Hand-over after visit: remote-controlled tracked lawn mower, petrol-engined

The customer builds slope-care machines and sells them through dealers, who also do the servicing. Road authorities and contractors want to cut banks without a person standing or riding on them. He expects to sell 200 a year.

What it has to do:
- Cut 1,200 mm wide, at any height from 20 to 180 mm, set from the handset.
- Climb 25 degrees without a pause. Stand safely at 35 degrees nose up or down and at 40 degrees across.
- Travel at 2.5 km/h or more on the level.
- Push into standing growth. The front must take 2,800 N rearward.
- Bring the blades to rest within 3 s of a stop; the safety file follows ISO 5395.
- Run for 2 hours on a filling, also across a bank, and last 1,200 working hours in wet grass, dust and stones.

Limits:
- It stands on a plant trailer within 2.0 x 2.0 m. It is no higher than 1.0 m at any cutting height, so that it passes under branches and solar tables.
- Mass 430 kg.
- The dealers stock and service 48 V electric travel drives, 3 kW in total, and engines governed at 3,200 rpm. Both are fixed.

Money: the dealer price should be near 19,000 euros, which leaves about 9,000 for material and labour.

The works is a steel fabricator. It has two welders and no budget for moulds or casting tools. Dealers have ordinary hand tools, so whatever wears out or runs down must be reachable with those.

The designer's answer:

**Loads from the bank**

1. *Design weight.* The pieces add up to an estimated 483 kg, so I use 4.74 kN for the loads, not the 430 kg asked for. On 25 degrees the tracks need 4.74 x sin 25 = 2.0 kN, plus 0.43 kN of rolling drag at a tenth of the load on the ground: 2.43 kN. A full tank's 13 kg make it 2.50 kN.

**A 1.2 m cut inside 2 m**

2. *The deck hangs between the tracks.* Ahead of them, 1.72 m of track and 1.21 m of deck would make 2.93 m. Between them, a deck 1,222 mm wide has 14 mm a side to the tracks. The price is that each track runs up to 265 mm outside the cut and flattens some standing grass.

3. *Two staggered rotors.* One 1,200 mm blade on the crankshaft would reach 0.6 m x 335 rad/s = 201 m/s. Two rotors side by side would either collide or leave an uncut strip. With 310 mm tip radius, and spindles 580 mm apart across and 260 mm along, the tips pass 16 mm apart and the cuts overlap by 40 mm. Belts from 106 to 140 mm pitch diameter give 2,420 rpm and 79 m/s.

4. *The engine rides on the deck.* On the frame, its belts would have to follow 190 mm of deck travel. On the deck they stay short, but the lift carries the 12 kW engine too.

**Travel at 48 V**

5. *Generator and small batteries.* Four 12 V, 20 Ah batteries hold 0.96 kWh, or at most 19 minutes at 3 kW. A belt-driven 56 V generator therefore feeds the tracks. Lead-acid serves the price, at 5.9 kg each; a fifth battery starts the engine.

6. *Worm gearboxes.* Planetary units waste less, but cost more and would put the motors in line, down in the wet. A 50:1 worm box lets each motor stand up inside the control box.
   - Rated: 4.8 N m x 50 x 0.75 = 180 N m. Two sprockets at 129 mm cord radius pull 2.79 kN, against 2.50 kN needed.
   - Peak: 300 N m each, 4.65 kN together.
   - Speed: 64 rpm x 0.81 m = 3.1 km/h.
   - Holding: the 5 N m motor brakes give 250 N m a side through the ratio, or 3.9 kN. 35 degrees needs 2.8 kN with a full tank.
   - The 25 mm shaft sees 98 MPa of torsion at peak, before the keyway's notch, so it is 42CrMo4. A flange bearing outside the sprocket keeps the track's pull between two supports.

7. *Wheels and frame.* Eight road wheels carry about 0.6 kN each on two 6204 bearings. Across a bank the track's guide rib loads one dish of a wheel, so the dishes are 5 mm S235, welded on both faces. Four 60 x 30 x 4 mm S355 legs join rails and track beams. Half the weight on one leg gives 2.37 kN x 0.21 m / 5.4 cm³ = 92 MPa. Each idler slides back 45 mm to fit the track and out 30 mm to tension it.

**Lifting a deck with an engine on it**

8. *Two actuators and four bell cranks.* Four upright actuators would cost more and would all have to keep step. Here a bar joins the two cranks on each side. Leverage is least at the top, where the rod moves 0.424 mm per millimetre of deck: 4,000 N x 0.424 gives about 1,690 N a side. I estimate the need at 1,330 N with friction. Two 35 mm posts guide the deck, each in bronze liners 182 mm apart.

**Stopping the blades**

9. *A clutch-brake on the crankshaft.* Cutting the ignition alone would leave the crankshaft and generator to run down with the blades. An electromagnetic clutch frees the blades, and its springs brake them with 12 N m. With an estimated 0.085 kg m², 0.085 x 335 / 12 = 2.4 s, plus release time. The clutch passes 110 N m against the engine's 42 N m peak. The engine also starts with the blades at rest.

**Fuel, leads and growth**

10. *A flat tank across the machine.* It holds 85 x 887 x 234 mm, 17.6 litres. A tap near each end feeds a tee 178 mm below the tank, so the dry tap doesn't let air reach the pump. Roll-over valves vent it.

11. *Leads with slack.* Two 21 mm looms and the fuel hose are held to frame and deck, with a free bow between for the travel.

12. *The front.* A tube bumper carries a 2 mm push plate on two 8 mm stays. With 2,800 N at the plate's upper edge, 126 mm above the nose tube's centre, all on one stay, 353 N m / 3.07 cm³ = 115 MPa.

**Making 200 a year without moulds**

- Frame tubes: square and rectangular stock, sawn, with mitres at the frame's corners so that these close without fitted plates.
- Plates, box, deck and tank: laser-cut, then folded or rolled where they need it. Edges of large sheets are brushed by hand.
- Bumper: 38 mm tube, bent, with coped ends.
- Hubs, axles and pulleys: turned. Bearing seats in welded hubs are bored after welding, which would distort them.
- Wheel dishes and clutch well: spun from round blanks.
- Skirts, seals and pads: cut from sheet.
- Bought: engine, generator, clutch, motors, gearboxes, actuators, tracks, bearings, belts, batteries, controllers and radio.

**Assembly and service**

1. Weld frame, beams, box and bumper in a jig; weld deck and tank; powder coat.
2. Fit wheels, idlers, rollers, outer bearings, sprockets, shafts, gearboxes and motors.
3. On a bench, fit guide posts, engine, generator, clutch, spindles, belts, pan and blades to the deck.
4. Bolt the guides to the rails and raise the deck, so that its posts enter them; fit cranks, links and actuators. Tighten lower guides and post feet where the posts run free.
5. Fit tank, electrics and lid. Lever the tracks on with the idlers drawn back, then tension and clamp.
6. Test every stop and time the blades.

The belts are tensioned from above. For new blade belts, the blade bars, the pan and the clutch's stop pin and plug come off below. Eight screws release the box lid, and the batteries lift out from under one strap.

**Check against the brief**

- Cut 1,200 mm: met, 580 + 2 x 310 mm. Height: range met, 10 to 200 mm; the lift's force with worn or dirty guides is to be tested.
- Size: met, 1,815 long and 1,816 wide over the bumper; 887 high at the post ends with the deck fully up.
- Mass 430 kg: missed, at an estimated 483 kg without fuel. All five batteries weigh 29.5 kg, little more than half of the 53 kg over, so there is no cheap cure. Question to the customer before release: may it weigh 483 kg, or will he pay for a lighter frame and deck? Which tubes and plates can be thinner under the same loads, and at what price, has still to be worked out; the model doesn't have this lighter frame and deck.
- Climb 25 degrees: pull met, 2.79 against 2.50 kN. Grip on wet grass is to be tested. A current limit slows the mower on steep banks to spare the batteries.
- Stability: estimated tipping at 46 degrees nose up, 56 nose down and 64 sideways; to be tested, with the grip at 35 and 40 degrees and the engine's lubrication. Its maker must first be asked how far it may tilt.
- Speed: met, 3.1 km/h.
- Front load: met for growth spread over the plate, with 115 MPa in stays of S235. A stump at the plate's side bends the bumper's lower tube with 2,800 N x 0.23 m / 1.93 cm³ = 334 MPa, close to the yield of S355, and can dent the plate: to be tested. At a wing's tip the lever is 0.64 m, and the same sum gives 928 MPa: the tube would bend. A stronger tube, perhaps with stays further out, must be worked out before release; the model has neither yet. Stays further out are not enough alone, as the frame is too narrow to carry them far enough.
- Blade stop: about 2.5 s calculated, to be tested. Thrown objects and the rest of ISO 5395 are also to be tested.
- Two hours: about 3 h at full power, with an assumed 0.35 kg/kWh (12 x 0.35 / 0.74 = 5.7 l/h); with 3 litres out of reach across a steep bank, 2.6 h. To be tested.
- 1,200 hours in wet and dust: to be tested. The dish welds are estimated at 1,600 h; the lives of tracks, belts and worm wheels have yet to be calculated.
- 48 V, 3 kW, 3,200 rpm: met, with four 12 V batteries in series, two 1.5 kW motors and an engine governed at that speed.
- Hand-tool service: met for belts, blades, batteries and tracks; missed for wheel, roller and spindle bearings, crank bushes and guide liners, which also need a press. The spare parts list therefore has them as exchange units, pressed together at the works and dearer than the bare parts: road wheel, idler and top roller, each with its bearings and axle; spindle pulley with its bearings; bell crank with its bush; guide with its liner. Before release, each swap is to be tried with a dealer's tools.
- Cost: not costed. Worm boxes, lead-acid batteries and pieces without moulds serve it. Bought units, material and hours must be priced against the 9,000 euros, and the welding hours set against two welders and 200 machines a year.
- Weak spot: a stump met at peak pull with the deck low can shift the guide brackets within their screw holes. They then need resetting. This stays open: each bracket needs a dowel or a welded stop on its rail, which the model doesn't have.

design.py (build123d, millimetres) builds the pieces and their assembly, and ends with product, the parts list, where each made piece names the folder of its shop programs. Its other words: bodies: what moves as one, the first standing still; joins: how the copies of a body hold; joints: a tree, each at 0 in the pose drawn; stops: copies that meet at the end of a range; loops: pins that close a linkage; couples: gears, screws, belts and cables; rolls: how it runs on the floor; cables: drawn only; order: each copy with the way it comes from, and how far; show: about six seconds of the product at work; along: threaded on before the wire is fixed; yearly: how many are made in a year; spec: the ratings, loads, sizes and flows of such a product; drives: what moves each axis. Part 1 of 5:

FILE: design.py
"""Remote-controlled tracked slope mower, 1,200 mm cut. x runs forward from the guide posts, y to the left, z up."""

from functools import cache
from math import acos, asin, atan2, cos, degrees, dist, hypot, pi, radians, sin, sqrt, tan

from build123d import *


SIDES = (-1, 1)  # right, left
CUT = Mode.SUBTRACT
BASE = (Align.CENTER, Align.CENTER, Align.MIN)

# Stock and fits
SKIN, SHEET, GAUGE, STOUT, CHEEK, PLATE, HEAVY, DISC = 1.5, 2, 3, 4, 6, 8, 10, 15  # sheet and plate thicknesses
PRESS, BUSH_PRESS = 0.02, 0.05  # interference of bearing seats in hubs, and of bushes
AXLE_PLAY, SHOULDER_PLAY = 0.01, 0.2  # off a dead axle, and off the length between its shoulders
SLIP = 0.02  # off a keyed shaft
WELD_PLAY = 0.2  # off a spigot that is welded into a cut hole
COPE_PLAY = 0.05  # of a sawn cope round its tube
LEAD = 0.5  # lead-in chamfers
EDGE_BREAK = 0.3  # of the cut edges that a hand meets, on sheet that is too large to tumble
CLEAR = {3: 3.4, 4: 4.5, 5: 5.5, 6: 6.6, 8: 9, 10: 11, 12: 13, 16: 17, 20: 21}  # clearance holes
PITCH = {3: 0.5, 4: 0.7, 5: 0.8, 6: 1, 8: 1.25, 10: 1.5, 12: 1.75, 16: 2, 20: 2.5}
B6204, B6205, B6001 = (20, 28.6, 47, 14), (25, 33.6, 52, 15), (12, 17.1, 28, 8)  # bore, inner ring, outside, width
WASHER_8, WIDE_8, WIDE_10, WIDE_12 = (8.4, 16, 1.6), (9, 28, 3), (10.5, 30, 2.5), (13, 37, 3)  # bore, outside, thickness
END_WASHER, PTO_WASHER, SUPPORT_RING, CLAMP_WASHER = (10.5, 32, 6), (11.5, 38, 5), (20, 28, 2), (10.5, 28, 4)
CLINCH, STANDOFF_M3 = {4: 5.4, 5: 6.4, 6: 8.7}, 4.2  # holes for clinch parts
RIVET_NUT_D, RIVET_NUT_HEAD, RIVET_HOLE = 9, 1, 4.1

# Frame
RAIL, RAIL_WALL = 60, 2.5
RAIL_Y, RAIL_Z, RAIL_FRONT, NOSE_X = 505, 525, 612, 760
NOSE_Y = RAIL_Y - (NOSE_X - RAIL_FRONT)
RAIL_OUT, RAIL_IN, RAIL_TOP = RAIL_Y + RAIL / 2, RAIL_Y - RAIL / 2, RAIL_Z + RAIL / 2
MITRE = 22.5
ATTACHMENT_X = (500, 570)
CRUSH_D, CRUSH_WALL, CRUSH_HOLE = 18, 3.5, 18.1  # sleeves where screws pass through tubes
LEG_X, LEG_W, LEG_H, LEG_WALL, LEG_LEAN = (-455, 375), 60, 30, 4, 30
TIE, TIE_WALL, TIE_X = 40, 2, -474  # rear cross tube
LOOM_ARM_X, LOOM_ARM_H, LOOM_SCREWS = -349, 30, ((309, RAIL_Z), (359, RAIL_Z))  # holds the looms off the tank
CORD_D = 12  # tow loop

# Running gear
TRACK_Y, TRACK_W, TRACK_T, TRACK_EDGE, TRACK_BED = 745, 240, 22, 9, 150
LUG_H, LINKS, LINK_PITCH = 16, 41, 90
CORD = 11  # the pitch holds at the steel cords, so deep under the inner face
RIB_GAP, RIB_W, RIB_H = 24, 20, 22
POCKET_L, POCKET_DEPTH = 50, 18
WHEEL_X, WHEEL_R = (-470, -170, 130, 430), 80
BEDDING = 0.5  # road wheels and top rollers press so far into the rubber
WHEEL_Z = LUG_H + TRACK_T + WHEEL_R - BEDDING
DISH_IN, DISH_W = 35, 33
DISH_T, DISH_BEND, DISH_WELD = 5, 10, 4  # across a bank, the track's guide rib puts a wheel's whole side load on one dish
HUB_D, HUB_SEAT, HUB_BORE, WHEEL_HUB_L, IDLER_HUB_L = 59, 56, 42, 130, 71
HUB_WAIST = (48, 58)  # diameter and length, between a road wheel's dishes
WHEEL_SPACER_D, WHEEL_SPACER_WALL, END_FLOAT = 25, 2, 0.3
AXLE_D, AXLE_TAP, ROLLER_AXLE_D, ROLLER_TAP = 25, 30, 15, 20
BEAM_W, BEAM_TOP, BEAM_LOW, BEAM_REAR, BEAM_FRONT = 176, 232, 72, -505, 430
WEB_H = 22  # inside the beam, under each leg
TEETH, TOOTH_H, TOOTH_ROOT, TOOTH_TIP = 9, 15, 32, 14
SPROCKET_X, SPROCKET_Z, SPROCKET_R = -710, 284, round(TEETH * LINK_PITCH / (2 * pi)) - CORD
IDLER_X, IDLER_Z, IDLER_R = 679, 263, 135  # the cords run 3,690 round the wheels
ROLLER_X, ROLLER_Z, ROLLER_R, ROLLER_W = -40, 387, 26, 58  # carries the track on its guide ribs
STAND, STAND_TOP, CROWN_R = 80, 402, 2000
STEM, STEM_WALL, STEM_REAR, FORK_X, FORK_W, FORK_H = 40, 4, 260, 490, 76, 92
SLEEVE_REAR, SLEEVE_PLAY = 205, 0.6
SLEEVE_TOP = BEAM_TOP + STEM + SLEEVE_PLAY + GAUGE
CLAMP_X, CLAMP_PAD, CLAMP_SCREW = (310, 410), (130, 30), 30  # two screws press the stem down on the beam
TENSION_LUG, TENSION_LUG_W, TENSION_SCREW = 20, 50, 110  # the idler can be drawn back 45 and pushed out 30
STEM_Z, FORK_Z = BEAM_TOP + STEM / 2, BEAM_TOP + TENSION_LUG_W / 2
ARM_Y = TRACK_Y + BEAM_W / 2 - GAUGE - PLATE / 2
UNIT_PITCH, UNIT_FLANGE, UNIT_H, INSERT_L = 70, 14, 36, 34  # UCF205 flange bearing
UNIT_Y = ARM_Y - PLATE / 2
SPROCKET_HUB_Y, SPROCKET_HUB_D = 715, 50
SHAFT_D, GEAR_BORE, COLLAR_D, SHAFT_TAP, SHAFT_FLOAT = 25, 28, 32, 24, 4
KEY_W, KEY_H, KEY_SUNK, KEY_L, KEY_PLAY = 8, 7, 4, 63, 0.3  # DIN 6885 key
GEAR_Y, GEAR_HALF, GEAR_HUB, WORM_X, GEAR_TOP = 533, 56, 60, 75, 112.5  # NMRV075 with a square input flange
GEAR_PCD, GEAR_TAP, GEAR_SPIGOT, GEAR_RATIO = 115, 14, 95, 50
MOTOR_FLANGE, MOTOR_PITCH, MOTOR_SPIGOT, MOTOR_D, MOTOR_L = 110, 92, 95, 104, 215  # 110 mm motor frame
MOTOR_X, MOTOR_Z = SPROCKET_X + WORM_X, SPROCKET_Z + GEAR_TOP
KEYS = ((GEAR_Y, GEAR_BORE), (750, SHAFT_D))  # place and journal
MOTOR_PLATE_Y = GEAR_Y + GEAR_HALF + PLATE  # its outer face
STRUT_X, STRUT_Z = -470, 192

# Bumper: drawn in its own sloping plane, u across and v up the slope
BUMPER_X, BUMPER_Z, BUMPER_LEAN = 930, 472, 49
PIPE, PIPE_WALL, PIPE_BEND = 38, 2, 100
LOOP_KNEE, LOOP_U, LOOP_V, LOOP_R, LOOP_END_V = 520, 778, 207, 111, 271
HOOP_U, HOOP_KNEE, HOOP_SHOULDER, HOOP_V = 480, 190, 264, 372
BRACE_V, BRACE_END_V = 216, 262
STAY_Y = 250

# Deck lift
PIVOT_X = (-158, 298)
BAR_Y, BAR, BAR_END = 536, 30, 18
CRANK_Y, LINK_Y, LUG_Y = 556, 548, 540
UPPER_ARM, UPPER_ANGLE, LOWER_ARM, LOWER_ANGLE = 128, 60, 157, 213
LINK_L, EYE_R, LUG_Z = 215, 19, 30
PIN_D, PIN_HOLE, PIN_LONG, PIN_SHORT = 12, 12.1, 40, 16  # ISO 7379 shoulder screws
BOSS_D, BOSS_COLLAR, BOSS_COLLAR_T, BOSS_PROUD, JOURNAL, CRANK_PLAY = 22, 40, 3, 4, 20, 0.8
BUSH_D, BUSH_L, CRANK_HUB_D, CRANK_SEAT = 23, 25, 34, 30
CRANK_HUB_Y = RAIL_OUT + BOSS_COLLAR_T + CRANK_PLAY / 2
HORN_T, PAD, SOLE_X = 5, (36, 40), (-46, 18)
ANCHOR, ROD_PIN = (-350, 745), (135, 728)  # the actuator's eyes
RAM_D, RAM_TUBE_END, RAM_MOTOR_D, RAM_MOTOR_X, RAM_TAIL, RAM_NUT = 32, 305, 85, 72, 228, 22
RAM_NEWTONS = 4000
POST_Y, POST_D, POST_L, POST_THREAD, POST_RELIEF, POST_CAP, POST_CAP_D = 401, 35, 510, 42, 5, 14, 47
GUIDE_D, GUIDE_FLANGE, GUIDE_FLANGE_T, GUIDE_PCD, GUIDE_SINK = 52, 82, 10, 67, (11, 6)
GUIDE_SPIGOT, GUIDE_HANG, GUIDE_BORE = 10, 38, 37  # the upper guide's spigot and the lower guide
LINER_D, LINER_L, LINER_PLAY = 41, 16, 0.3  # a short liner lets the post lean 1 degree to the bracket's folded legs
BRACKET_X, BRACKET_BOLT_X, BRACKET_TIP, BRACKET_TOP, BRACKET_H, BRACKET_BEND = (-55, 95), (-28, 72), 330, 580, 150, 10
FOOT_X, FOOT_W, FOOT_BOLT_X = (-85, 115), 72, (-50, 50)
FOOT_HOLE, POST_NUT_HOLE = 15, 44  # each post can be set 2.5 any way to its guides
CUT_HEIGHT, CUT_LOW, CUT_HIGH = 150, 10, 200

# Deck: heights count from its top face
DECK_DEPTH, DECK_T = 125, 2.5
DECK_Z = CUT_HEIGHT + DECK_DEPTH
SKIRT_DEPTH = DECK_DEPTH + 5  # skirts and sides reach below the knives and their bolts
DECK_X, DECK_HALF_L, DECK_HALF_W, DECK_R = 128, 606, 611, 844
RIM_H, SKIRT_T, SKIRT_DROP, STRIP_H, SKIRT_SCREW_Z, SKIRT_SCREWS, SKIRT_STEP = 70, 4, 8, 30, -23, 17, 5.4
RIM_ANGLE = degrees(asin((DECK_HALF_W - STOUT) / DECK_R))
CORNER_ANGLE = degrees(asin((DECK_HALF_W - STOUT) / (DECK_R - GAUGE)))  # a rim runs on past its skirt, until its inner face meets a side's
APRON_ANGLE = 10  # from here to its end, where the knives come within 140 of it, a rim is as deep as the skirt
GUSSET_X, GUSSET_H = (-90, 0, 90), 105  # from each spindle; they hold the deck's side off the knives
ENGINE_X, ENGINE_BOLTS = 160, 190
SPINDLES = ((30, -290), (290, 290))  # staggered
TIP_R, KNIFE_PIVOT, KNIFE_W, KNIFE_BEVEL, KNIFE_BOLT = 310, 165, 60, 30, 18
KNIFE_T, KNIFE_PLAY, KNIFE_HEEL, SUNK_HEAD = 6, 1, 45, 22.4
CROSS_RIB_X, CROSS_RIB, CROSS_RIB_L, LONG_RIB = (-290, 430), 40, 1000, 25
LONG_RIB_Y = (135, (CROSS_RIB_L - LONG_RIB) / 2)  # beside the engine and beside the lugs
PAD_W, SPINDLE_FLANGE, SPINDLE_FLANGE_D, SPINDLE_PCD, SPINDLE_SPIGOT, SPACER = 130, 8, 96, 76, 30, (26, 32)
UPPER_BEARING_Z, LOWER_BEARING_Z, ROTOR_TOP, ROTOR_STEP, ROTOR_FOOT = -44, -95, -28, -65, -110
ROTOR_D, ROTOR_BORE, ROTOR_PCD, BAR_TAP = 90, 46, 71, 27
RECESS_D, RECESS_DEPTH = (66, 108), 27  # in a blade pulley's top, between its bearing and its rim
BELT_W, BELT_H, GROOVE_DEPTH, GROOVE_ANGLE = 12.7, 10, 13, 36  # XPA belts
ENGINE_PULLEY_D, SPINDLE_PULLEY_D, DYNAMO_PULLEY_D = 112, 146, 91  # 106, 140 and 85 at the cords
BELT_Z, DYNAMO_BELT_Z = (-40, -55), -21
PULLEY_TOP, DYNAMO_PULLEY_FOOT = -10, -32
PTO_D, PTO_KEY, DYNAMO_SHAFT, DYNAMO_KEY = 25.4, 6.35, 19, 6  # 1 inch crankshaft end, 19 mm motor shaft
PTO_END, PTO_TAP, PTO_BOLT = -80, 32, 44.45  # crankshaft end 3 5/32 inch long, with a 7/16 UNF bolt of 1 3/4
CLUTCH_TOP, CLUTCH_FACE, CLUTCH_END = -30, -74, -90  # the blade clutch's hub on the engine pulley, its friction face, and its hub under the washer
CLUTCH_D, CLUTCH_Z, CLUTCH_DISC_D, CLUTCH_HUB_D = 150, (-66, -100), 136, 40  # its field, armature and hub
CLUTCH_STOP_R, CLUTCH_STOP_ANGLE, CLUTCH_PLAY = 91, -15, 1  # a pin between the belts keeps the field from turning, and lets it float
STOP_BOSS_D, STOP_BOSS_L = 22, 30
CLUTCH_LEAD_ANGLE, CLUTCH_LEAD_Z, CLUTCH_PLUG_R, CLUTCH_GLAND_R = 150, -71, 90, 175
WELL_D, WELL_H, WELL_BEND, WELL_DRAIN = 212, 28, 8, 8  # the belt pan's well under the clutch, 11 above the knives
JOCKEY, JOCKEY_D = (15, -200), 96  # from the crankshaft; a grooved idler inside the belt's slack run
JOCKEY_L, JOCKEY_W, JOCKEY_GROOVE = 45, 20, 15  # its groove is off its sleeve's middle, and it is turned over for the lower belt
JOCKEY_TOP = BELT_Z[0] + JOCKEY_GROOVE
SLIDE_L, SLIDE_NOSE, SLIDE_W, SLIDE_BOLTS, SLIDE_TRAVEL = 128, 52, 32, (60, 95), 20  # slackens a blade belt by 15, and takes up 17
JOCKEY_PAD_W, JOCKEY_SLOT, JACK_GAP, JACK_SCREW = 44, 20, 22, 60  # all three belts are tensioned from above the deck
JACK_X, JACK_Z = SLIDE_L + JACK_GAP, 1.5 * HEAVY
DYNAMO_X, DYNAMO_D, DYNAMO_H, DYNAMO_TRAVEL = -170, 170, 210, 18
DYNAMO_BOLTS, DYNAMO_FOOT, NUT_BAR = (124, 170), (154, 200, 20), (150, 25)
PAN_Z, PAN_Y, PAN_SCREW_Y = -80, 378, (-300, 0, 300)
COVER_X, COVER_Y, COVER_H, COVER_FOOT, COVER_SCREW_X = (-335, -50), 197, 300, 28, (-240, -90)
HANDSET_AT, HANDSET, STICKS, SCREEN = (-200, 25), (180, 196, 52), [(2, -58), (2, 58)], ((-80, -46), (-44, 44))
CAGE_X, CAGE_STEP, CAGE_BOWS, CAGE_Y, CAGE_H, WIRE = 290, 58, 6, (150, 272), 205, 5
CAGE_BEND, SET_DOWN = 20, 0.04  # the wires sink into each other as they are welded
CAGE_HOOP_Z, CAGE_SPINE_Y, CAGE_SCREW_X = (45, 85, 125, 165), (166, 203, 240), (377, 551)
GUARD_X, GUARD_Y, GUARD_H = (-205, -70), -320, 240
SOLENOID_X, SOLENOID_Z, SOLENOID_PITCH = -110, 70, 56
COVER_GLAND_AT, COVER_CLIP_AT = (-150, 255), {-1: (-140, 166), 1: (-80, 234)}  # for the generator's loom, the fuel hose and the engine's loom

# Engine: heights from its foot, x from its crankshaft
HOOD_FOOT, HOOD_TOP, HOOD_REAR, HOOD_NOSE, HOOD_NOSE_TOP = 240, 430, -152, 338, 310
HOOD_HALF, HOOD_NOSE_HALF, RING_D, SCREEN_D, RING_TOP = 156, 128, 286, 248, 449
BARREL_Y, BARREL_Z, STARTER_AT = -45, 168, (60, 186)
FILTER_AT, PUMP_AT, CARB_INLET, CARB_VALVE = (-130, -214, 215), (-130, -164, 365), (190, -232, 172), (240, -218, 72)
CLEANER_X, CLEANER_Y, CLEANER_Z, KNOB_X = (45, 305), (-275, -172), (217, 365), (110, 230)

# Control box
BOX_REAR, BOX_FRONT, BOX_Y, BOX_FLOOR, BOX_TOP = -860, -517, 597, 400, 710
CHAMFER_X, CHAMFER_Z, LID_FLANGE, BOX_LEDGE, BOX_UPSTAND = -716, 572, 24, 42, 42
LID_SCREW_X, LID_SCREW_Y, LID_SCREW_Z = -545, (-410, -135, 135, 410), 424
STOP_AT, START_AT, METER_AT, METER_SIZE = (-604, 110), (-604, -14), (-620, -148), (34, 66)
ISOLATOR_AT, SOCKET_AT, SOCKET_SIZE = (-668, 660), (-588, 652), (48, 32)
ISOLATOR, ISOLATOR_POLES, ISOLATOR_ROWS = (64, 56), (-20, 0, 20), (-14, 14)  # 48 V, starter and relay board
GASKET_GAP, GASKET_W = 2, (34, 12)
RATING_AT, RATING_SIZE, RATING_PITCH = (-582, 540), (110, 116), (96, 102)
PANEL_HOLE = 22.5  # 22 mm panel buttons
LOOM_GLANDS, LEAD_GLANDS = ((548, 672), (500, 672)), ((-572, 618), (572, 618))
LOOM_GLAND_D, LEAD_GLAND_D, GLAND_NOSE = 25, 16, 22
CONDUIT_D, HOSE_D, CLIP_W, CLIP_T = 21, 11, 12, 2
BOW_DROP, BOW_R, BOW_WAYS, CLIP_TILT = 128, 105, (-25, 18), 30  # the looms' slack under the loom arm, and the rise of the engine's loom through its clip
BATTERY_X, BATTERY, BATTERIES, BATTERY_PLAY = -655, (181, 77, 167), 5, 2  # standard 12 V 20 Ah block
BATTERY_POLE, POLE_H = 74, 165
BATTERY_Y = [(k - (BATTERIES - 1) / 2) * (BATTERY[1] + BATTERY_PLAY) for k in range(BATTERIES)]
STRAP_W, CUSHION, SQUEEZE = 40, 10, 3
BANK_HALF, STRAP_FOOT, KERB = (BATTERIES * (BATTERY[1] + BATTERY_PLAY) + BATTERY_PLAY) / 2, 30, 20
BATTERY_PAD_H = 140  # foam in every gap round the batteries takes up their scatter of 1 each way
CONTROLLER_X, CONTROLLER_Y, CONTROLLER, CONTROLLER_PITCH = -665, 345, (170, 130, 55), (186, 100)
SHELF_X = -808  # the row of small gear behind the batteries
CONTACTOR_Y, FUSE_Y, RECEIVER_Y, REGULATOR_Y = -360, -210, 150, 330
EARS = {CONTACTOR_Y: 76, FUSE_Y: 110, RECEIVER_Y: 66, REGULATOR_Y: 150}  # screw pitch of each
BAY_X, BAY_Y = -690, 254  # starter fuse on the left of the batteries, their sensor on the right
CONTROLLER_STUDS = (-45, -15, 15, 45)  # supply plus, supply minus, phase plug, signal plug
REGULATOR_PINS = (-27, -9, 9, 27)  # generator, plus, minus, battery sensor
PLUGS = {"supply": (77, -17.5), "right lift": (-54.5, -29), "left lift": (-20.5, -29), "engine": (18, -29), "contactor and clutch": (51.5, -29),  # on the board
         "right encoder": (-64, 33), "left encoder": (-50, 33), "receiver": (-30, 33), "buttons": (44, 33), "fans": (60, 33)}
FAN_X, FAN_Y, FAN, FAN_H, FAN_PITCH = -774, 528, 120, 25, 105  # over the gearboxes
VENT_W, VENT_STEP = 5, 9
FILTER_Y, FILTER_Z, FILTER_HOLE, FILTER_FRAME = (-420, -150, 150, 420), 506, 92, 116  # air inlets in the rear wall
MOTOR_GAP, COLLAR_W, COLLAR_GRIP = 1.5, 6.5, 0.3  # a rubber collar seals each motor's flange to the floor
AERIAL_X, AERIAL_Y = -780, 210  # on the lid's sloping back
BOARD, BOARD_PITCH, BOARD_T, STANDOFF = (170, 80), (160, 70), 1.6, 12

# Fuel tank
TANK_X, TANK_Y, TANK_Z, TANK_T = (-450, -362), 445, (478, 715), SKIN
TANK_MID = sum(TANK_X) / 2
FILLER_Y, NECK_D, NECK_BORE, NECK_H, NECK_THREAD, CAP_D = -368, 56, 48, 40, 16, 84
TAP_Y, TAP_BOSS_D, TAP_BOSS_H, TAP_HOLE = 388, 22, 12, 16
BREATHER_Z, BREATHER_OUT, BREATHER_TAIL = 697, 20, 46
TANK_LUG, TANK_LUG_L, TANK_SCREW_Y = (65, 50, 5), 76, 495
TEE_AT, TEE_ARM, TEE_BODY, TEE_SCREW, LINE_FUSE_L = (-537, 0, 300), 26, 14, 17, 36
FLOOR_CLIP_Y, WALL_CLIP_AT = 300, (-230, 420)


# ---------------------------------------------------------------- layout worked out from the sizes
def polar(r, angle, centre=(0, 0)):
    return centre[0] + r * cos(radians(angle)), centre[1] + r * sin(radians(angle))


def square(a, b=None):
    """Corners of a hole pattern a by b."""
    return [(i * a / 2, j * (b or a) / 2) for i in SIDES for j in SIDES]


def ring_of(pcd, first=45):
    return [polar(pcd / 2, first + 90 * k) for k in range(4)]


def facing(at, way, x=None):
    """The place whose z points along way."""
    return Plane(at, x_dir=x, z_dir=way).location


def outward(s, x, y, z):
    """The place on side s whose z points out of the machine."""
    return facing((x, s * y, z), (0, s, 0), (1, 0, 0))


def inward(s, x, y, z):
    return facing((x, s * y, z), (0, -s, 0), (1, 0, 0))


def under(x, y, z):
    """The place under the deck whose z points down."""
    return facing((x, y, DECK_Z + z), (0, 0, -1), (1, 0, 0))


def tangents(circles):
    """The straight runs of a band laid anticlockwise round (x, y, r); a negative r lies outside the band."""
    runs = []
    for (x, y, r), (u, v, q) in zip(circles, circles[1:] + circles[:1]):
        way = degrees(atan2(v - y, u - x) + asin((r - q) / hypot(u - x, v - y)))
        runs.append((polar(r, way - 90, (x, y)), polar(q, way - 90, (u, v)), way))
    return runs


def band(circles):
    """That band as a closed wire."""
    runs, edges = tangents(circles), []
    for (a, b, way), (c, _, _), (_, _, r) in zip(runs, runs[1:] + runs[:1], circles[1:] + circles[:1]):
        edges.append(Edge.make_line(a, b))
        if r:
            edges.append(Edge.make_tangent_arc(b, polar(1, way), c))
    return Wire(edges)


TOP_PIN, LOW_PIN = polar(UPPER_ARM, UPPER_ANGLE), polar(LOWER_ARM, LOWER_ANGLE)
BAR_Z = RAIL_Z + TOP_PIN[1]
LINK_DROP = RAIL_Z + LOW_PIN[1] - DECK_Z - LUG_Z
LINK_SLOPE = degrees(asin(LINK_DROP / LINK_L))
LUG_AHEAD = LOW_PIN[0] + LINK_L * cos(radians(LINK_SLOPE))
RAM_L = dist(ANCHOR, ROD_PIN)
RAM_SLOPE = degrees(atan2(ANCHOR[1] - ROD_PIN[1], ROD_PIN[0] - ANCHOR[0]))


def stroke(height):
    """How far the actuators run out from where they stand to set a cutting height."""
    lug = (LUG_AHEAD, height + DECK_DEPTH + LUG_Z - RAIL_Z)
    reach = hypot(*lug)
    lower = degrees(atan2(lug[1], lug[0]) - acos((LOWER_ARM**2 + reach**2 - LINK_L**2) / (2 * LOWER_ARM * reach)))
    top = polar(UPPER_ARM, lower + UPPER_ANGLE - LOWER_ANGLE)
    return dist(ANCHOR, (ROD_PIN[0] + top[0] - TOP_PIN[0], ROD_PIN[1] + top[1] - TOP_PIN[1])) - RAM_L


STROKE = (round(stroke(CUT_LOW), 1), round(stroke(CUT_HIGH), 1))
LIFT = int(RAM_NEWTONS * (stroke(CUT_HIGH) - stroke(CUT_HIGH - 1)) / 10) * 10  # of one actuator at the deck, where its leverage is least

TRACK_WHEELS = [  # under the track's inner face
    (SPROCKET_X, SPROCKET_Z, SPROCKET_R),
    (WHEEL_X[0], WHEEL_Z, WHEEL_R - BEDDING),
    (WHEEL_X[-1], WHEEL_Z, WHEEL_R - BEDDING),
    (IDLER_X, IDLER_Z, IDLER_R),
    (ROLLER_X, ROLLER_Z + ROLLER_R + RIB_H - BEDDING - CROWN_R, CROWN_R),
]
LEG_L = (RAIL_Z - BEAM_TOP) / cos(radians(LEG_LEAN))
RIM_CENTRE = DECK_HALF_L - DECK_R  # of the front arc, from the deck's middle
SIDE_HALF = RIM_CENTRE + (DECK_R - GAUGE) * cos(radians(CORNER_ANGLE))
SKIRT_ANGLES = [(k - (SKIRT_SCREWS - 1) / 2) * SKIRT_STEP for k in range(SKIRT_SCREWS)]
BUMPER = facing((BUMPER_X, 0, BUMPER_Z), (cos(radians(BUMPER_LEAN)), 0, sin(radians(BUMPER_LEAN))), (0, 1, 0))
GEAR_BOLTS = ring_of(GEAR_PCD) + ring_of(GEAR_PCD, 0)
KNIFE_L = sqrt(TIP_R**2 - (KNIFE_W / 2) ** 2) - KNIFE_PIVOT
CLUTCH_STOP_AT, CLUTCH_GLAND_AT = polar(CLUTCH_STOP_R, CLUTCH_STOP_ANGLE, (ENGINE_X, 0)), polar(CLUTCH_GLAND_R, CLUTCH_LEAD_ANGLE, (ENGINE_X, 0))
CAGE_L = CAGE_STEP * (CAGE_BOWS - 1)
COVER_SCREWS = [(x, s * (COVER_Y + COVER_FOOT - 11)) for s in SIDES for x in COVER_SCREW_X]
CAGE_SCREWS = [(x, CAGE_Y[1] + 16) for x in CAGE_SCREW_X]
EAR_SCREWS = [(SHELF_X, y + s * pitch / 2) for y, pitch in EARS.items() for s in SIDES] + [(BAY_X + e * EARS[FUSE_Y] / 2, s * BAY_Y) for s in SIDES for e in SIDES]
CONTROLLER_SCREWS = [(CONTROLLER_X + x, s * CONTROLLER_Y + y) for s in SIDES for x, y in square(*CONTROLLER_PITCH)]
FAN_SCREWS = [(FAN_X + x, s * FAN_Y + y) for s in SIDES for x, y in square(FAN_PITCH)]
FLOOR_NUTS = EAR_SCREWS + CONTROLLER_SCREWS + FAN_SCREWS
STRAP_SCREWS = [(BATTERY_X, s * (BANK_HALF + STRAP_FOOT - 8)) for s in SIDES]
BOARD_HOLES = [(k * BOARD_PITCH[0] / 2, s * BOARD_PITCH[1] / 2) for k in (-1, 0, 1) for s in SIDES]
BOARD_SCREWS = [(SHELF_X - y, x) for x, y in BOARD_HOLES]
RATING_RIVETS = [(RATING_AT[0] + x, RATING_AT[1] + z) for x, z in square(*RATING_PITCH)]
LEDGE_Z, UPSTAND_X = BOX_TOP - SKIN - GASKET_GAP, BOX_REAR + SKIN
CHAMFER_SLOPE = degrees(atan2(BOX_TOP - CHAMFER_Z, CHAMFER_X - BOX_REAR))
AERIAL = Pos(AERIAL_X, AERIAL_Y, CHAMFER_Z + (AERIAL_X - BOX_REAR) * tan(radians(CHAMFER_SLOPE))) * Rot(Y=-CHAMFER_SLOPE)


def clip_eye(d):
    """Where a P-clip holds its hose: beside its screw, and off the wall."""
    return d / 2 + CLIP_T + 6.5, d / 2 + CLIP_T + 0.2


FLOOR_CLIP_AT = [(TEE_AT[0] - clip_eye(HOSE_D)[0], s * FLOOR_CLIP_Y) for s in SIDES]


def on_hoop(v):
    """The point of the bumper hoop's sloping run at height v."""
    return HOOP_U + (HOOP_SHOULDER - HOOP_U) * (v - HOOP_KNEE) / (HOOP_V - HOOP_KNEE), v


# ---------------------------------------------------------------- sections and features that many pieces share
def outline(circles):
    with BuildSketch() as sketch:
        add(Face(band(circles)))
    return sketch.sketch


def tube_section(w, h, wall):
    with BuildSketch() as sketch:
        RectangleRounded(w, h, 2 * wall)
        RectangleRounded(w - 2 * wall, h - 2 * wall, wall, mode=CUT)
    return sketch.sketch


def angle_section(w, h, wall):
    with BuildSketch() as sketch:
        Polygon((0, 0), (w, 0), (w, wall), (wall, wall), (wall, h), (0, h), align=None)
    return sketch.sketch


def folded(line, t, radius=None):
    """The section of a sheet that lies t thick to the right of line, bent to that inside radius, or to t."""
    radius = radius or t
    near = [Vector(p) for p in line]
    ways = [(b - a).normalized() for a, b in zip(near, near[1:])]
    rights = [Vector(w.Y, -w.X) for w in ways]
    far = [p + (m + n) * (t / (1 + m.dot(n))) for p, m, n in zip(near, rights[:1] + rights, rights + rights[-1:])]
    with BuildSketch() as sketch:
        Polygon(*near, *far[::-1], align=None)
        for p, q, a, b in zip(near[1:], far[1:], ways, ways[1:]):
            outer, inner = (p, q) if a.cross(b).Z < 0 else (q, p)
            fillet(sketch.vertices().sort_by_distance(outer)[0], radius + t)
            fillet(sketch.vertices().sort_by_distance(inner)[0], radius)
    return sketch.sketch


def half_section(*corners):
    """The half section of a round piece about z, from (diameter, z) corners; a third number chamfers the corner."""
    with BuildSketch() as sketch:
        Polygon(*[(c[0] / 2, c[1]) for c in corners], align=None)
        for d, z, size in (c for c in corners if len(c) == 3):
            chamfer(sketch.vertices().sort_by_distance((d / 2, z, 0))[0], size)
    return Plane.XZ * sketch.sketch


def block(x, y, z, r=0, mode=Mode.ADD):
    """A block between pairs of x, y and z, its upright edges rounded by r."""
    with BuildSketch(Plane.XY.offset(min(z))) as plan:
        with Locations((sum(x) / 2, sum(y) / 2)):
            Rectangle(abs(x[1] - x[0]), abs(y[1] - y[0]))
        if r:
            fillet(plan.vertices(), r)
    extrude(plan.sketch, abs(z[1] - z[0]), dir=(0, 0, 1), mode=mode)


def barrel(a, b, d, mode=Mode.ADD):
    """A cylinder from a to b."""
    with Locations(Plane(a, z_dir=Vector(b) - Vector(a))):
        Cylinder(d / 2, dist(a, b), align=BASE, mode=mode)


def holes(plane, points, d, depth=2000):
    """Holes square to a plane, so deep on each side of it."""
    with Locations(plane), Locations(*points):
        Cylinder(d / 2, 2 * depth, mode=CUT)


def mitre(at, way):
    """Saws off what lies beyond a plane."""
    split(bisect_by=Plane(at, z_dir=way), keep=Keep.BOTTOM)


def broken(sheet, t, size):
    """A piece of sheet t thick, with the cut edges of its outline and windows broken on both sides; they are brushed on the flat. With no size it is the piece as cut."""
    with BuildPart() as piece:
        add(sheet)
        normals = {}
        for face in piece.faces():
            for wire in face.wires():
                for edge in wire.edges() if wire.length > 25 * pi or wire == face.outer_wire() else ():
                    normals.setdefault(edge, []).append(face.normal_at(edge @ 0.5))
        if size:
            chamfer([edge for edge, pair in normals.items() if len(pair) == 2 and abs(pair[0].dot(pair[1])) < 0.01 and abs(edge.length - t) > 0.01], size)
    return piece.part


def both(size):
    return -size / 2, size / 2


def tapped_end(d, z, way, depth):
    """Corners of a blind tapped hole in the end face at z, from its mouth to the drill's point."""
    core = d - PITCH[d]
    return [(d, z), (d, z + way * (depth - 3 * PITCH[d])), (core, z + way * (depth - 3 * PITCH[d])), (core, z + way * depth), (0, z + way * (depth + 0.3 * core))]


def v_groove(d, z):
    """Corners of a V-belt groove, upward."""
    floor = BELT_W / 2 - GROOVE_DEPTH * tan(radians(GROOVE_ANGLE / 2))
    return [(d, z - BELT_W / 2), (d - 2 * GROOVE_DEPTH, z - floor), (d - 2 * GROOVE_DEPTH, z + floor), (d, z + BELT_W / 2)]


# ---------------------------------------------------------------- frame
@cache
def make_rail():
    with BuildPart() as rail:
        extrude(Plane.YZ.offset(BOX_FRONT) * tube_section(RAIL, RAIL, RAIL_WALL), RAIL_FRONT + RAIL - BOX_FRONT)
        mitre((RAIL_FRONT, 0, 0), polar(1, -MITRE))
        holes(Plane.XZ, [(x, 0) for x in PIVOT_X], BOSS_D)
        holes(Plane.XZ, [(x, 0) for x in BRACKET_BOLT_X], CRUSH_HOLE)
        holes(Plane.XY, [(TANK_MID, TANK_SCREW_Y - RAIL_Y)], CRUSH_HOLE)
        holes(Plane.XY, [(x, 0) for x in ATTACHMENT_X], CLEAR[10])
    return rail.part


def mitred_tube(length):
    with BuildPart() as tube:
        extrude(Plane.YZ * tube_section(RAIL, RAIL, RAIL_WALL), length / 2 + RAIL, both=True)
        mitre((length / 2, 0, 0), polar(1, -MITRE))
        mitre((-length / 2, 0, 0), polar(1, 180 + MITRE))
    return tube.part


@cache
def make_corner_tube():
    return mitred_tube((NOSE_X - RAIL_FRONT) * sqrt(2))


@cache
def make_nose_tube():
    return mitred_tube(2 * NOSE_Y)


def square_tube(side, wall, length):
    with BuildPart() as tube:
        extrude(tube_section(side, side, wall), length)
    return tube.part


@cache
def make_rear_tube():
    with BuildPart() as tube:
        extrude(Plane.XZ * tube_section(TIE, TIE, TIE_WALL), RAIL_IN, both=True)
    return tube.part


@cache
def make_loom_arm():
    with BuildPart() as arm:
        with BuildSketch(Plane.YZ):
            add(outline([(RAIL_IN, RAIL_Z + LOOM_ARM_H / 2, 0), (*LOOM_SCREWS[0], LOOM_ARM_H / 2), (RAIL_IN, RAIL_Z - LOOM_ARM_H / 2, 0)]))
            with Locations(*LOOM_SCREWS):
                Circle(5 / 2, mode=CUT)
        extrude(amount=-CHEEK)
    return arm.part


def crush_sleeve(length):
    with BuildPart() as sleeve:
        with BuildSketch():
            Circle(CRUSH_D / 2)
            Circle(CRUSH_D / 2 - CRUSH_WALL, mode=CUT)
        extrude(amount=length / 2, both=True)
    return sleeve.part


@cache
def make_rail_sleeve():
    return crush_sleeve(RAIL)


@cache
def make_leg():
    """Its top covers the rail's whole side; its foot stands on the track beam."""
    with BuildPart() as leg:
        extrude(Plane.XY.offset(-LEG_L - LEG_W) * tube_section(LEG_W, LEG_H, LEG_WALL), LEG_L + 2 * LEG_W)
        mitre((0, 0, 0), (0, -cos(radians(LEG_LEAN)), sin(radians(LEG_LEAN))))
        mitre((0, 0, -LEG_L), (0, -sin(radians(LEG_LEAN)), -cos(radians(LEG_LEAN))))
    return leg.part


@cache
def make_track_beam(edge=EDGE_BREAK):
    lobe, arch, ease = 38, 100, 45
    with BuildPart() as beam:
        half = BEAM_W / 2
        extrude(Plane.YZ * folded([(-half, BEAM_LOW), (-half, BEAM_TOP), (half, BEAM_TOP), (half, BEAM_LOW)], GAUGE), -BEAM_REAR + lobe, both=True)
        scallops = [p for a, b in zip(WHEEL_X, WHEEL_X[1:]) for p in ((a + lobe, BEAM_LOW), (a + arch, WHEEL_Z), (b - arch, WHEEL_Z), (b - lobe, BEAM_LOW))]
        with BuildSketch(Plane.XZ) as cheek:
            rear, front = WHEEL_X[0] - ease - 3, WHEEL_X[-1] + ease
            Polygon((BEAM_REAR, BEAM_TOP), (BEAM_REAR, BEAM_TOP - 14), (rear, BEAM_TOP - 34), (rear, BEAM_LOW), *scallops, (front, BEAM_LOW),
                    (front, WHEEL_Z + 30), (BEAM_FRONT, BEAM_TOP - 14), (BEAM_FRONT, BEAM_TOP), align=None)
            fillet(cheek.vertices().filter_by_position(Axis.Y, 0, WHEEL_Z + 31), ease)
            with Locations(*[(x, WHEEL_Z) for x in WHEEL_X]):
                Circle(CLEAR[10] / 2, mode=CUT)
        extrude(amount=BEAM_W, both=True, mode=Mode.INTERSECT)
    return broken(beam.part, GAUGE, edge)


@cache
def make_beam_web():
    """Carries a leg's foot across the beam; it stops short of the bearing arm."""
    inner, outer = GAUGE - BEAM_W / 2, UNIT_Y - TRACK_Y
    with BuildPart() as web:
        with BuildSketch(Plane.YZ) as face:
            Polygon((inner, 0), (inner, -WEB_H), (outer, -WEB_H), (outer, 0), align=None)
            fillet(face.vertices().group_by(Axis.Y)[-1], GAUGE + 1)
        extrude(amount=CHEEK / 2, both=True)
    return web.part


@cache
def make_roller_stand():
    with BuildPart() as stand:
        extrude(tube_section(STAND, STAND, RAIL_WALL), STAND_TOP - BEAM_TOP)
        holes(Plane.XZ, [(0, ROLLER_Z - BEAM_TOP)], CLEAR[6])
        holes(Plane.YZ, [(0, 16)], 8)  # drain
    return stand.part


@cache
def make_tension_sleeve():
    """A channel, open side down on the beam; the idler's stem slides between its legs."""
    half = (STEM + SLEEVE_PLAY) / 2 + GAUGE
    with BuildPart() as sleeve:
        extrude(Plane.YZ.offset(SLEEVE_REAR) * folded([(-half, BEAM_TOP), (-half, SLEEVE_TOP), (half, SLEEVE_TOP), (half, BEAM_TOP)], GAUGE), BEAM_FRONT - SLEEVE_REAR, dir=(1, 0, 0))
        holes(Plane.XY, [(x, 0) for x in CLAMP_X], CLEAR[12])
    return sleeve.part


@cache
def make_clamp_pad():
    with BuildPart() as pad:
        block(both(CLAMP_PAD[0]), both(CLAMP_PAD[1]), (0, HEAVY), 4)
        holes(Plane.XY, [(x, 0) for x in both(CLAMP_X[1] - CLAMP_X[0])], 10)
    return pad.part


@cache
def make_tension_lug():
    """Shuts the sleeve's rear end, and is tapped for the screw that pushes the idler's stem out."""
    with BuildPart() as lug:
        block((-TENSION_LUG, 0), both(TENSION_LUG_W), both(TENSION_LUG_W))
        holes(Plane.YZ, [(0, 0)], 16)
    return lug.part


@cache
def make_motor_plate(edge=EDGE_BREAK):
    """Hangs under the box's end and carries the gearbox on its spigot; the jig holds it and the bearing arm on one mandrel."""
    top, tail = BOX_FLOOR - SHEET - SPROCKET_Z, (STRUT_X - SPROCKET_X, STRUT_Z - SPROCKET_Z)
    with BuildPart() as plate:
        with BuildSketch(Plane.XZ):
            add(outline([(-110, top, 0), (0, 0, 78), (tail[0] - 32, tail[1] - 32, 6), (tail[0] + 32, tail[1] - 32, 6), (tail[0] + 32, tail[1] + 32, 6), (BOX_FRONT - SPROCKET_X - 8, top, 0)]))
            Circle(GEAR_SPIGOT / 2 + WELD_PLAY, mode=CUT)
            with Locations(*GEAR_BOLTS):
                Circle(CLEAR[8] / 2, mode=CUT)
            with Locations((140, 15)):
                Circle(50, mode=CUT)
        extrude(amount=PLATE / 2, both=True)
    return broken(plate.part, PLATE, edge)


@cache
def make_plate_strut():
    return square_tube(RAIL, RAIL_WALL, TRACK_Y - BEAM_W / 2 - MOTOR_PLATE_Y)


@cache
def make_bearing_arm(edge=EDGE_BREAK):
    """Reaches out of the beam's rear end to the sprocket's outer bearing."""
    root, low, high = WHEEL_X[0] + 40 - SPROCKET_X, WHEEL_Z + 28 - SPROCKET_Z, BEAM_TOP - 2 * GAUGE - 2 - SPROCKET_Z
    neck, head = BEAM_REAR - 20 - SPROCKET_X, UNIT_PITCH / 2 + 8
    with BuildPart() as arm:
        with BuildSketch(Plane.XZ):
            add(outline([(-head, head, 14), (-head, -head, 14), (neck - 20, low + 14, 14), (root, low, 0), (root, high, 0), (neck, high + 20, -20), (head + 30, head, 14)]))
            Circle(20, mode=CUT)
            with Locations(*square(UNIT_PITCH)):
                Circle(CLEAR[10] / 2, mode=CUT)
            with Locations((92, -30)):
                SlotOverall(70, 30, rotation=120, mode=CUT)
        extrude(amount=PLATE / 2, both=True)
    return broken(arm.part, PLATE, edge)


@cache
def make_pivot_boss():
    """Welded through the rail; z counts from the rail's outer face."""
    collar = BOSS_COLLAR_T
    end, foot, shank, journal = collar + BUSH_L + CRANK_PLAY, -RAIL - BOSS_PROUD, BOSS_D - WELD_PLAY, JOURNAL - 0.05
    with BuildPart() as boss:
        revolve(half_section((CLEAR[12], foot), (shank, foot, LEAD), (shank, 0), (BOSS_COLLAR, 0, LEAD), (BOSS_COLLAR, collar, LEAD), (journal, collar), (journal, end, LEAD), (CLEAR[12], end)), Axis.Z)
    return boss.part


def upright(foot):
    """A cheek of the actuator's anchor, about the anchor pin."""
    with BuildPart() as cheek:
        with BuildSketch(Plane.XZ):
            add(outline([(-4, 10, 24), (-38, -150, 12), *foot, (22, -140, 18)]))
            Circle(PIN_HOLE / 2, mode=CUT)
        extrude(amount=HORN_T / 2, both=True)
    return cheek.part


@cache
def make_outer_upright():
    low = RAIL_Z - RAIL / 2 - ANCHOR[1]
    return upright([(-50, low, 0), (-4, low, 0)])

@cache
def make_inner_upright():
    low = RAIL_TOP - ANCHOR[1]
    return upright([(-50, low, 0), (34, low, 0)])


@cache
def make_upright_pad():
    with BuildPart() as pad:
        with BuildSketch(Plane.XZ):
            Rectangle(*PAD)
        extrude(amount=(BAR_Y + BAR / 2 - RAIL_OUT) / 2, both=True)
    return pad.part


@cache
def make_upright_sole():
    """Ties the two uprights together on the rail's top."""
    with BuildPart() as sole:
        block(SOLE_X, both(BAR), (0, HEAVY))
    return sole.part


# ---------------------------------------------------------------- bumper
def wing_line():
    """Corners and bend radii of half the lower tube, from the middle round the wing to the hoop."""
    knee, eye, end = (LOOP_KNEE, 0), (LOOP_U, LOOP_V, LOOP_R), on_hoop(LOOP_END_V)
    (_, _, rise), (_, _, back), _ = tangents([(*knee, 0), eye, (*end, 0)])
    half_turn = ((back - rise) % 360) / 2
    corner = polar(LOOP_R / cos(radians(half_turn)), rise - 90 + half_turn, eye)
    return [((0, 0), 0), (knee, PIPE_BEND), (corner, LOOP_R), (end, 0)]


def hoop_line():
    side = [((HOOP_SHOULDER, HOOP_V), PIPE_BEND), ((HOOP_U, HOOP_KNEE), PIPE_BEND), ((HOOP_U, 0), 0)]
    return [((-u, v), r) for (u, v), r in side[::-1]] + side


def brace_line():
    u, v = on_hoop(BRACE_END_V)
    return [((-u, v), 0), ((0, BRACE_V), PIPE_BEND), ((u, v), 0)]


def bent_path(line):
    """The centre line through corners with their bend radii."""
    points, edges = [Vector(p) for p, _ in line], []
    at = points[0]
    for before, corner, after, (_, r) in zip(points, points[1:], points[2:], line[1:]):
        a, b = (corner - before).normalized(), (after - corner).normalized()
        back = r * tan(radians(a.get_angle(b)) / 2)
        edges += [Edge.make_line(at, corner - a * back), Edge.make_tangent_arc(corner - a * back, a, corner + b * back)]
        at = corner + b * back
    return Wire([*edges, Edge.make_line(at, points[-1])])


def cope_axes(line):
    """Where the hole saw meets the coped ends of a bumper tube, and its way."""
    (u, v), _ = line[-1]
    way = (HOOP_SHOULDER - HOOP_U, HOOP_V - HOOP_KNEE) if v else (1, 0)
    return [(Vector(s * u, v), Vector(s * way[0], way[1]).normalized()) for s in SIDES if s > 0 or line[0][0][0]]


def bumper_tube(line):
    with BuildPart() as tube:
        path = bent_path(line)
        with BuildSketch(Plane(path @ 0, z_dir=path % 0)):
            Circle(PIPE / 2)
            Circle(PIPE / 2 - PIPE_WALL, mode=CUT)
        sweep(path=path)
        for at, way in cope_axes(line):
            barrel(tuple(at - way * 1.2 * PIPE), tuple(at + way * 1.2 * PIPE), PIPE + COPE_PLAY, CUT)
    return tube.part


@cache
def make_bumper_wing():
    return bumper_tube(wing_line())


@cache
def make_bumper_hoop():
    return bumper_tube(hoop_line())


@cache
def make_bumper_brace():
    return bumper_tube(brace_line())


@cache
def make_push_plate(edge=EDGE_BREAK):
    u, v = on_hoop(BRACE_END_V - 12)
    with BuildPart() as plate:
        with BuildSketch() as face:
            Polygon((-HOOP_U, 0), (HOOP_U, 0), (HOOP_U, HOOP_KNEE), (u, v), (0, BRACE_V - 10), (-u, v), (-HOOP_U, HOOP_KNEE), align=None)
            fillet(face.vertices().filter_by_position(Axis.Y, HOOP_KNEE - 1, HOOP_KNEE + 1), PIPE_BEND)
            fillet(face.vertices().group_by(Axis.Y)[-1], 50)
            fillet(face.vertices().group_by(Axis.Y)[0], 6)
        extrude(amount=SHEET)
    return broken(plate.part, SHEET, edge)


@cache
def make_bumper_stay():
    """From the nose tube to the lower bumper tube, about whose centre it is drawn."""
    nose, mid = NOSE_X + RAIL / 2 - BUMPER_X, RAIL_Z - BUMPER_Z
    front = polar(PIPE / 2, BUMPER_LEAN)
    with BuildPart() as stay:
        with BuildSketch(Plane.XZ):
            Polygon((nose, mid + 24), (nose, mid - 24), polar(26, BUMPER_LEAN + 170), polar(12, BUMPER_LEAN + 180), polar(12, BUMPER_LEAN + 90),
                    polar(30, BUMPER_LEAN + 90, front), polar(150, BUMPER_LEAN + 90, front), align=None)
            Circle(PIPE / 2, mode=CUT)
        extrude(amount=PLATE / 2, both=True)
    return stay.part


# ---------------------------------------------------------------- wheels
def hub(length, collar, under, waist=()):
    """A hub for two 6204 bearings, with a collar between two heights for its discs to stop on. Its seats are turned so much under size, and bored after welding."""
    end, seat, spigot, lead = length / 2, B6204[2] - PRESS - under, HUB_SEAT - WELD_PLAY, LEAD + under / 2
    floor = end - B6204[3]
    with BuildPart() as part:
        revolve(half_section((seat, -end, lead), (spigot, -end, LEAD), (spigot, collar[0]), (HUB_D, collar[0]), *waist, (HUB_D, collar[1]), (spigot, collar[1]), (spigot, end, LEAD),
                             (seat, end, lead), (seat, floor), (HUB_BORE, floor), (HUB_BORE, -floor), (seat, -floor)), Axis.Z)
    return part.part


@cache
def make_wheel_hub(under=0):
    d, (low, high) = HUB_WAIST[0], both(HUB_WAIST[1])
    return hub(WHEEL_HUB_L, (-DISH_IN, DISH_IN), under, [(HUB_D, low), (d, low), (d, high), (HUB_D, high)])


@cache
def make_idler_hub(under=0):
    return hub(IDLER_HUB_L, (DISC / 2, DISC / 2 + 10), under)


@cache
def make_wheel_dish():
    with BuildPart() as dish:
        with BuildSketch(Plane.XZ) as section:
            inner = WHEEL_R - DISH_T
            Polygon((HUB_SEAT / 2, 0), (WHEEL_R, 0), (WHEEL_R, DISH_W), (inner, DISH_W), (inner, DISH_T), (HUB_SEAT / 2, DISH_T), align=None)
            fillet(section.vertices().sort_by_distance((WHEEL_R, 0, 0))[0], DISH_BEND + DISH_T)
            fillet(section.vertices().sort_by_distance((inner, DISH_T, 0))[0], DISH_BEND)
        revolve(axis=Axis.Z)
    return dish.part


def axle(length, between, journal, body, screw, depth):
    """A dead axle with a shoulder for each bearing and a tapped hole in each end. The inner rings stand still, and slide on."""
    end, step, seat = length / 2, (between - SHOULDER_PLAY) / 2, journal - AXLE_PLAY
    with BuildPart() as part:
        revolve(half_section(*tapped_end(screw, -end, 1, depth)[::-1], (seat, -end, LEAD), (seat, -step), (body, -step), (body, step), (seat, step), (seat, end, LEAD),
                             *tapped_end(screw, end, -1, depth)), Axis.Z)
    return part.part


@cache
def make_wheel_axle():
    return axle(BEAM_W - 2 * GAUGE, WHEEL_HUB_L - 2 * B6204[3], B6204[0], AXLE_D, 10, AXLE_TAP)


@cache
def make_wheel_spacer():
    """Keeps a road wheel's bearing on its seat when the machine stands across a slope."""
    with BuildPart() as spacer:
        with BuildSketch():
            Circle(WHEEL_SPACER_D / 2)
            Circle(WHEEL_SPACER_D / 2 - WHEEL_SPACER_WALL, mode=CUT)
        extrude(amount=(BEAM_W - WHEEL_HUB_L) / 2 - GAUGE - END_FLOAT)
    return spacer.part


@cache
def make_idler_axle():
    return axle(FORK_W, IDLER_HUB_L - 2 * B6204[3], B6204[0], AXLE_D, 10, AXLE_TAP)


@cache
def make_roller_axle():
    return axle(STAND - 2 * RAIL_WALL, ROLLER_W - 2 * B6001[3], B6001[0], ROLLER_AXLE_D, 6, ROLLER_TAP)


@cache
def make_top_roller():
    end, seat = ROLLER_W / 2, B6001[2] - PRESS
    floor = end - B6001[3]
    with BuildPart() as roller:
        revolve(half_section((seat, -end, LEAD), (2 * ROLLER_R, -end, 2), (2 * ROLLER_R, end, 2), (seat, end, LEAD), (seat, floor), (24, floor), (24, -floor), (seat, -floor)), Axis.Z)
    return roller.part


@cache
def make_idler_wheel():
    with BuildPart() as disc:
        with BuildSketch():
            Circle(IDLER_R)
            Circle(HUB_SEAT / 2, mode=CUT)
            with PolarLocations(82, 6):
                Circle(34, mode=CUT)
        extrude(amount=DISC / 2, both=True)
    return disc.part


@cache
def make_sprocket():
    with BuildPart() as sprocket:
        with BuildSketch() as face:
            Circle(SPROCKET_R)
            with PolarLocations(SPROCKET_R, TEETH):
                Polygon((-3, -TOOTH_ROOT / 2), (TOOTH_H, -TOOTH_TIP / 2), (TOOTH_H, TOOTH_TIP / 2), (-3, TOOTH_ROOT / 2), align=None)
            fillet(face.vertices(), 4)
            Circle(SPROCKET_HUB_D / 2, mode=CUT)
            with PolarLocations(72, 6):
                Circle(27, mode=CUT)
        extrude(amount=DISC / 2, both=True)
    return sprocket.part


def sprocket_hub_blank(under=0):
    """The hub as turned, its bore so much under size."""
    length, step, spigot = UNIT_Y - UNIT_H - SPROCKET_HUB_Y, TRACK_Y - DISC / 2 - SPROCKET_HUB_Y, SPROCKET_HUB_D - WELD_PLAY
    bore, lead = SHAFT_D - under, LEAD + under / 2
    with BuildPart() as blank:
        revolve(half_section((bore, 0, lead), (HUB_SEAT, 0, 1), (HUB_SEAT, step), (spigot, step), (spigot, length, 1), (bore, length, lead)), Axis.Z)
    return blank.part


@cache
def make_sprocket_hub():
    with BuildPart() as part:
        add(sprocket_hub_blank())
        block((0, SHAFT_D / 2 + KEY_H - KEY_SUNK + KEY_PLAY), both(KEY_W), (0, UNIT_Y), mode=CUT)
    return part.part


@cache
def make_drive_shaft():
    """z is the distance from the machine's middle. The end bolt clamps the outer bearing and the sprocket's hub against its collar; the inner end floats in the worm wheel."""
    inner, outer, d, journal = GEAR_Y - GEAR_HUB, UNIT_Y - UNIT_H + INSERT_L - 1, SHAFT_D - SLIP, GEAR_BORE - SLIP
    collar = GEAR_Y + GEAR_HUB + SHAFT_FLOAT
    with BuildPart() as shaft:
        revolve(half_section((0, inner), (journal, inner, 1), (journal, collar), (COLLAR_D, collar, LEAD), (COLLAR_D, SPROCKET_HUB_Y, LEAD), (d, SPROCKET_HUB_Y), (d, outer, 1),
                             *tapped_end(8, outer, -1, SHAFT_TAP)), Axis.Z)
        for y, size in KEYS:
            with BuildSketch(Plane.YZ.offset(size / 2 - KEY_SUNK)):
                with Locations((0, y)):
                    SlotOverall(KEY_L, KEY_W, rotation=90)
            extrude(amount=KEY_H, mode=CUT)
    return shaft.part


@cache
def make_fork_cheek():
    back = FORK_X - IDLER_X
    with BuildPart() as cheek:
        with BuildSketch(Plane.XZ):
            add(outline([(back + 2, FORK_Z - IDLER_Z + FORK_H / 2 - 2, 8), (back + 2, FORK_Z - IDLER_Z - FORK_H / 2 + 2, 8), (0, 0, 32)]))
            Circle(CLEAR[10] / 2, mode=CUT)
        extrude(amount=CHEEK / 2, both=True)
    return cheek.part


@cache
def make_fork_web():
    with BuildPart() as web:
        with BuildSketch(Plane.YZ):
            Rectangle(FORK_W, FORK_H - 8)
            Circle(5, mode=CUT)  # vents the stem
        extrude(amount=PLATE)
    return web.part


@cache
def make_fork_stem():
    return square_tube(STEM, STEM_WALL, FORK_X - STEM_REAR)


@cache
def make_stem_cap():
    with BuildPart() as cap:
        with BuildSketch(Plane.YZ):
            RectangleRounded(STEM - 3, STEM - 3, 7)
        extrude(amount=HEAVY)
    return cap.part


# ---------------------------------------------------------------- deck lift
@cache
def make_bell_crank():
    throat = polar(90, (UPPER_ANGLE + LOWER_ANGLE) / 2)
    with BuildPart() as crank:
        with BuildSketch(Plane.XZ):
            add(outline([(*LOW_PIN, EYE_R), (0, 0, 37), (*TOP_PIN, EYE_R), (*throat, -58)]))
            Circle(CRANK_SEAT / 2, mode=CUT)
            with Locations(TOP_PIN, LOW_PIN):
                Circle(PIN_HOLE / 2, mode=CUT)
        extrude(amount=PLATE / 2, both=True)
    return crank.part


@cache
def make_crank_hub(under=0):
    """Welded into a crank from the rail's side. Its bore is drilled so much under size, and reamed after welding."""
    bore, lead, step, spigot = BUSH_D - under, LEAD + under / 2, CRANK_Y - PLATE / 2 - CRANK_HUB_Y, CRANK_SEAT - WELD_PLAY
    with BuildPart() as part:
        revolve(half_section((bore, 0, lead), (CRANK_HUB_D, 0, LEAD), (CRANK_HUB_D, step), (spigot, step), (spigot, BUSH_L, LEAD), (bore, BUSH_L, lead)), Axis.Z)
    return part.part


@cache
def make_drop_link():
    with BuildPart() as link:
        with BuildSketch(Plane.XZ):
            with Locations((LINK_L / 2, 0)):
                SlotCenterToCenter(LINK_L, 2 * EYE_R - 2)
            with Locations((0, 0), (LINK_L, 0)):
                Circle(PIN_HOLE / 2, mode=CUT)
        extrude(amount=CHEEK / 2, both=True)
    return link.part


@cache
def make_coupling_bar():
    span = PIVOT_X[1] - PIVOT_X[0]
    with BuildPart() as bar:
        extrude(Plane.YZ.offset(-BAR_END) * tube_section(BAR, BAR, GAUGE), span + 2 * BAR_END)
        holes(Plane.XZ, [(0, 0), (span, 0)], PIN_HOLE)
    return bar.part


@cache
def make_bar_horn():
    low = BAR_Z - 6 - ROD_PIN[1]
    with BuildPart() as horn:
        with BuildSketch(Plane.XZ):
            add(outline([(0, 0, 16), (-14, low, 0), (62, low, 0), (62, low + 18, 0), (58, low + 44, -24)]))
            Circle(PIN_HOLE / 2, mode=CUT)
        extrude(amount=HORN_T / 2, both=True)
    return horn.part


@cache
def make_guide_bracket():
    """A channel on the rail's inner face, drawn about the post; it is turned over for the other side."""
    back, tip, half = RAIL_IN - POST_Y, BRACKET_TIP - POST_Y, BRACKET_H / 2
    bolt_z = RAIL_Z - BRACKET_TOP + half
    with BuildPart() as bracket:
        extrude(Plane.YZ.offset(BRACKET_X[0]) * folded([(tip, half), (back, half), (back, -half), (tip, -half)], CHEEK, BRACKET_BEND), BRACKET_X[1] - BRACKET_X[0], dir=(1, 0, 0))
        fillet(bracket.edges().filter_by(Axis.Z).group_by(Axis.Y)[0], 14)
        holes(Plane.XY, [(0, 0)], GUIDE_D + 1)
        holes(Plane.XY, ring_of(GUIDE_PCD, 0), 6)
        holes(Plane.XZ.offset(-back), [(x, s * bolt_z) for x in BRACKET_BOLT_X for s in SIDES], CLEAR[10], 10)
    return bracket.part


def guide(*corners):
    """A flanged housing for a liner; z = 0 lies on the bracket."""
    with BuildPart() as part:
        revolve(half_section(*corners), Axis.Z)
        holes(Plane.XY, ring_of(GUIDE_PCD, 0), CLEAR[6])
    return part.part


@cache
def make_upper_guide():
    top, floor = GUIDE_FLANGE_T, GUIDE_FLANGE_T - LINER_L
    with BuildPart() as part:
        add(guide((GUIDE_BORE, -GUIDE_SPIGOT, LEAD), (GUIDE_D, -GUIDE_SPIGOT, 1), (GUIDE_D, 0), (GUIDE_FLANGE, 0, LEAD), (GUIDE_FLANGE, top, 1), (LINER_D, top, LEAD), (LINER_D, floor), (GUIDE_BORE, floor)))
        holes(Plane.XY.offset(top), ring_of(GUIDE_PCD, 0), *GUIDE_SINK)
    return part.part


@cache
def make_lower_guide():
    """Hangs under the bracket, and so sets the two liners 182 apart."""
    top, floor = GUIDE_HANG, GUIDE_HANG - LINER_L
    return guide((GUIDE_BORE, 0, LEAD), (GUIDE_FLANGE, 0, LEAD), (GUIDE_FLANGE, GUIDE_FLANGE_T, 1), (GUIDE_D, GUIDE_FLANGE_T), (GUIDE_D, top, 1), (LINER_D, top, LEAD), (LINER_D, floor), (GUIDE_BORE, floor))


@cache
def make_guide_liner():
    """Greased bronze."""
    bore, outside = POST_D + LINER_PLAY, LINER_D + BUSH_PRESS
    with BuildPart() as liner:
        revolve(half_section((bore, 0, LEAD), (outside, 0, LEAD), (outside, -LINER_L, LEAD), (bore, -LINER_L, LEAD)), Axis.Z)
    return liner.part


@cache
def make_guide_post():
    end, relief, neck = POST_L / 2, POST_RELIEF, 16.4
    half = [(POST_D, end, 1), (neck, end), (neck, end + relief), (20, end + relief), (20, end + POST_THREAD, 1.8), (0, end + POST_THREAD)]
    with BuildPart() as post:
        revolve(half_section(*[(d, -z, *rest) for d, z, *rest in half[::-1]], *half), Axis.Z)
    return post.part


@cache
def make_post_cap():
    with BuildPart() as cap:
        revolve(half_section((CLEAR[20], 0, LEAD), (POST_CAP_D, 0, 1), (POST_CAP_D, POST_CAP, 2), (CLEAR[20], POST_CAP, LEAD)), Axis.Z)
    return cap.part


@cache
def make_post_foot():
    with BuildPart() as foot:
        block(FOOT_X, both(FOOT_W), (0, HEAVY), 10)
        holes(Plane.XY, [(0, 0)], CLEAR[20])
        holes(Plane.XY, [(x, 0) for x in FOOT_BOLT_X], FOOT_HOLE)
    return foot.part
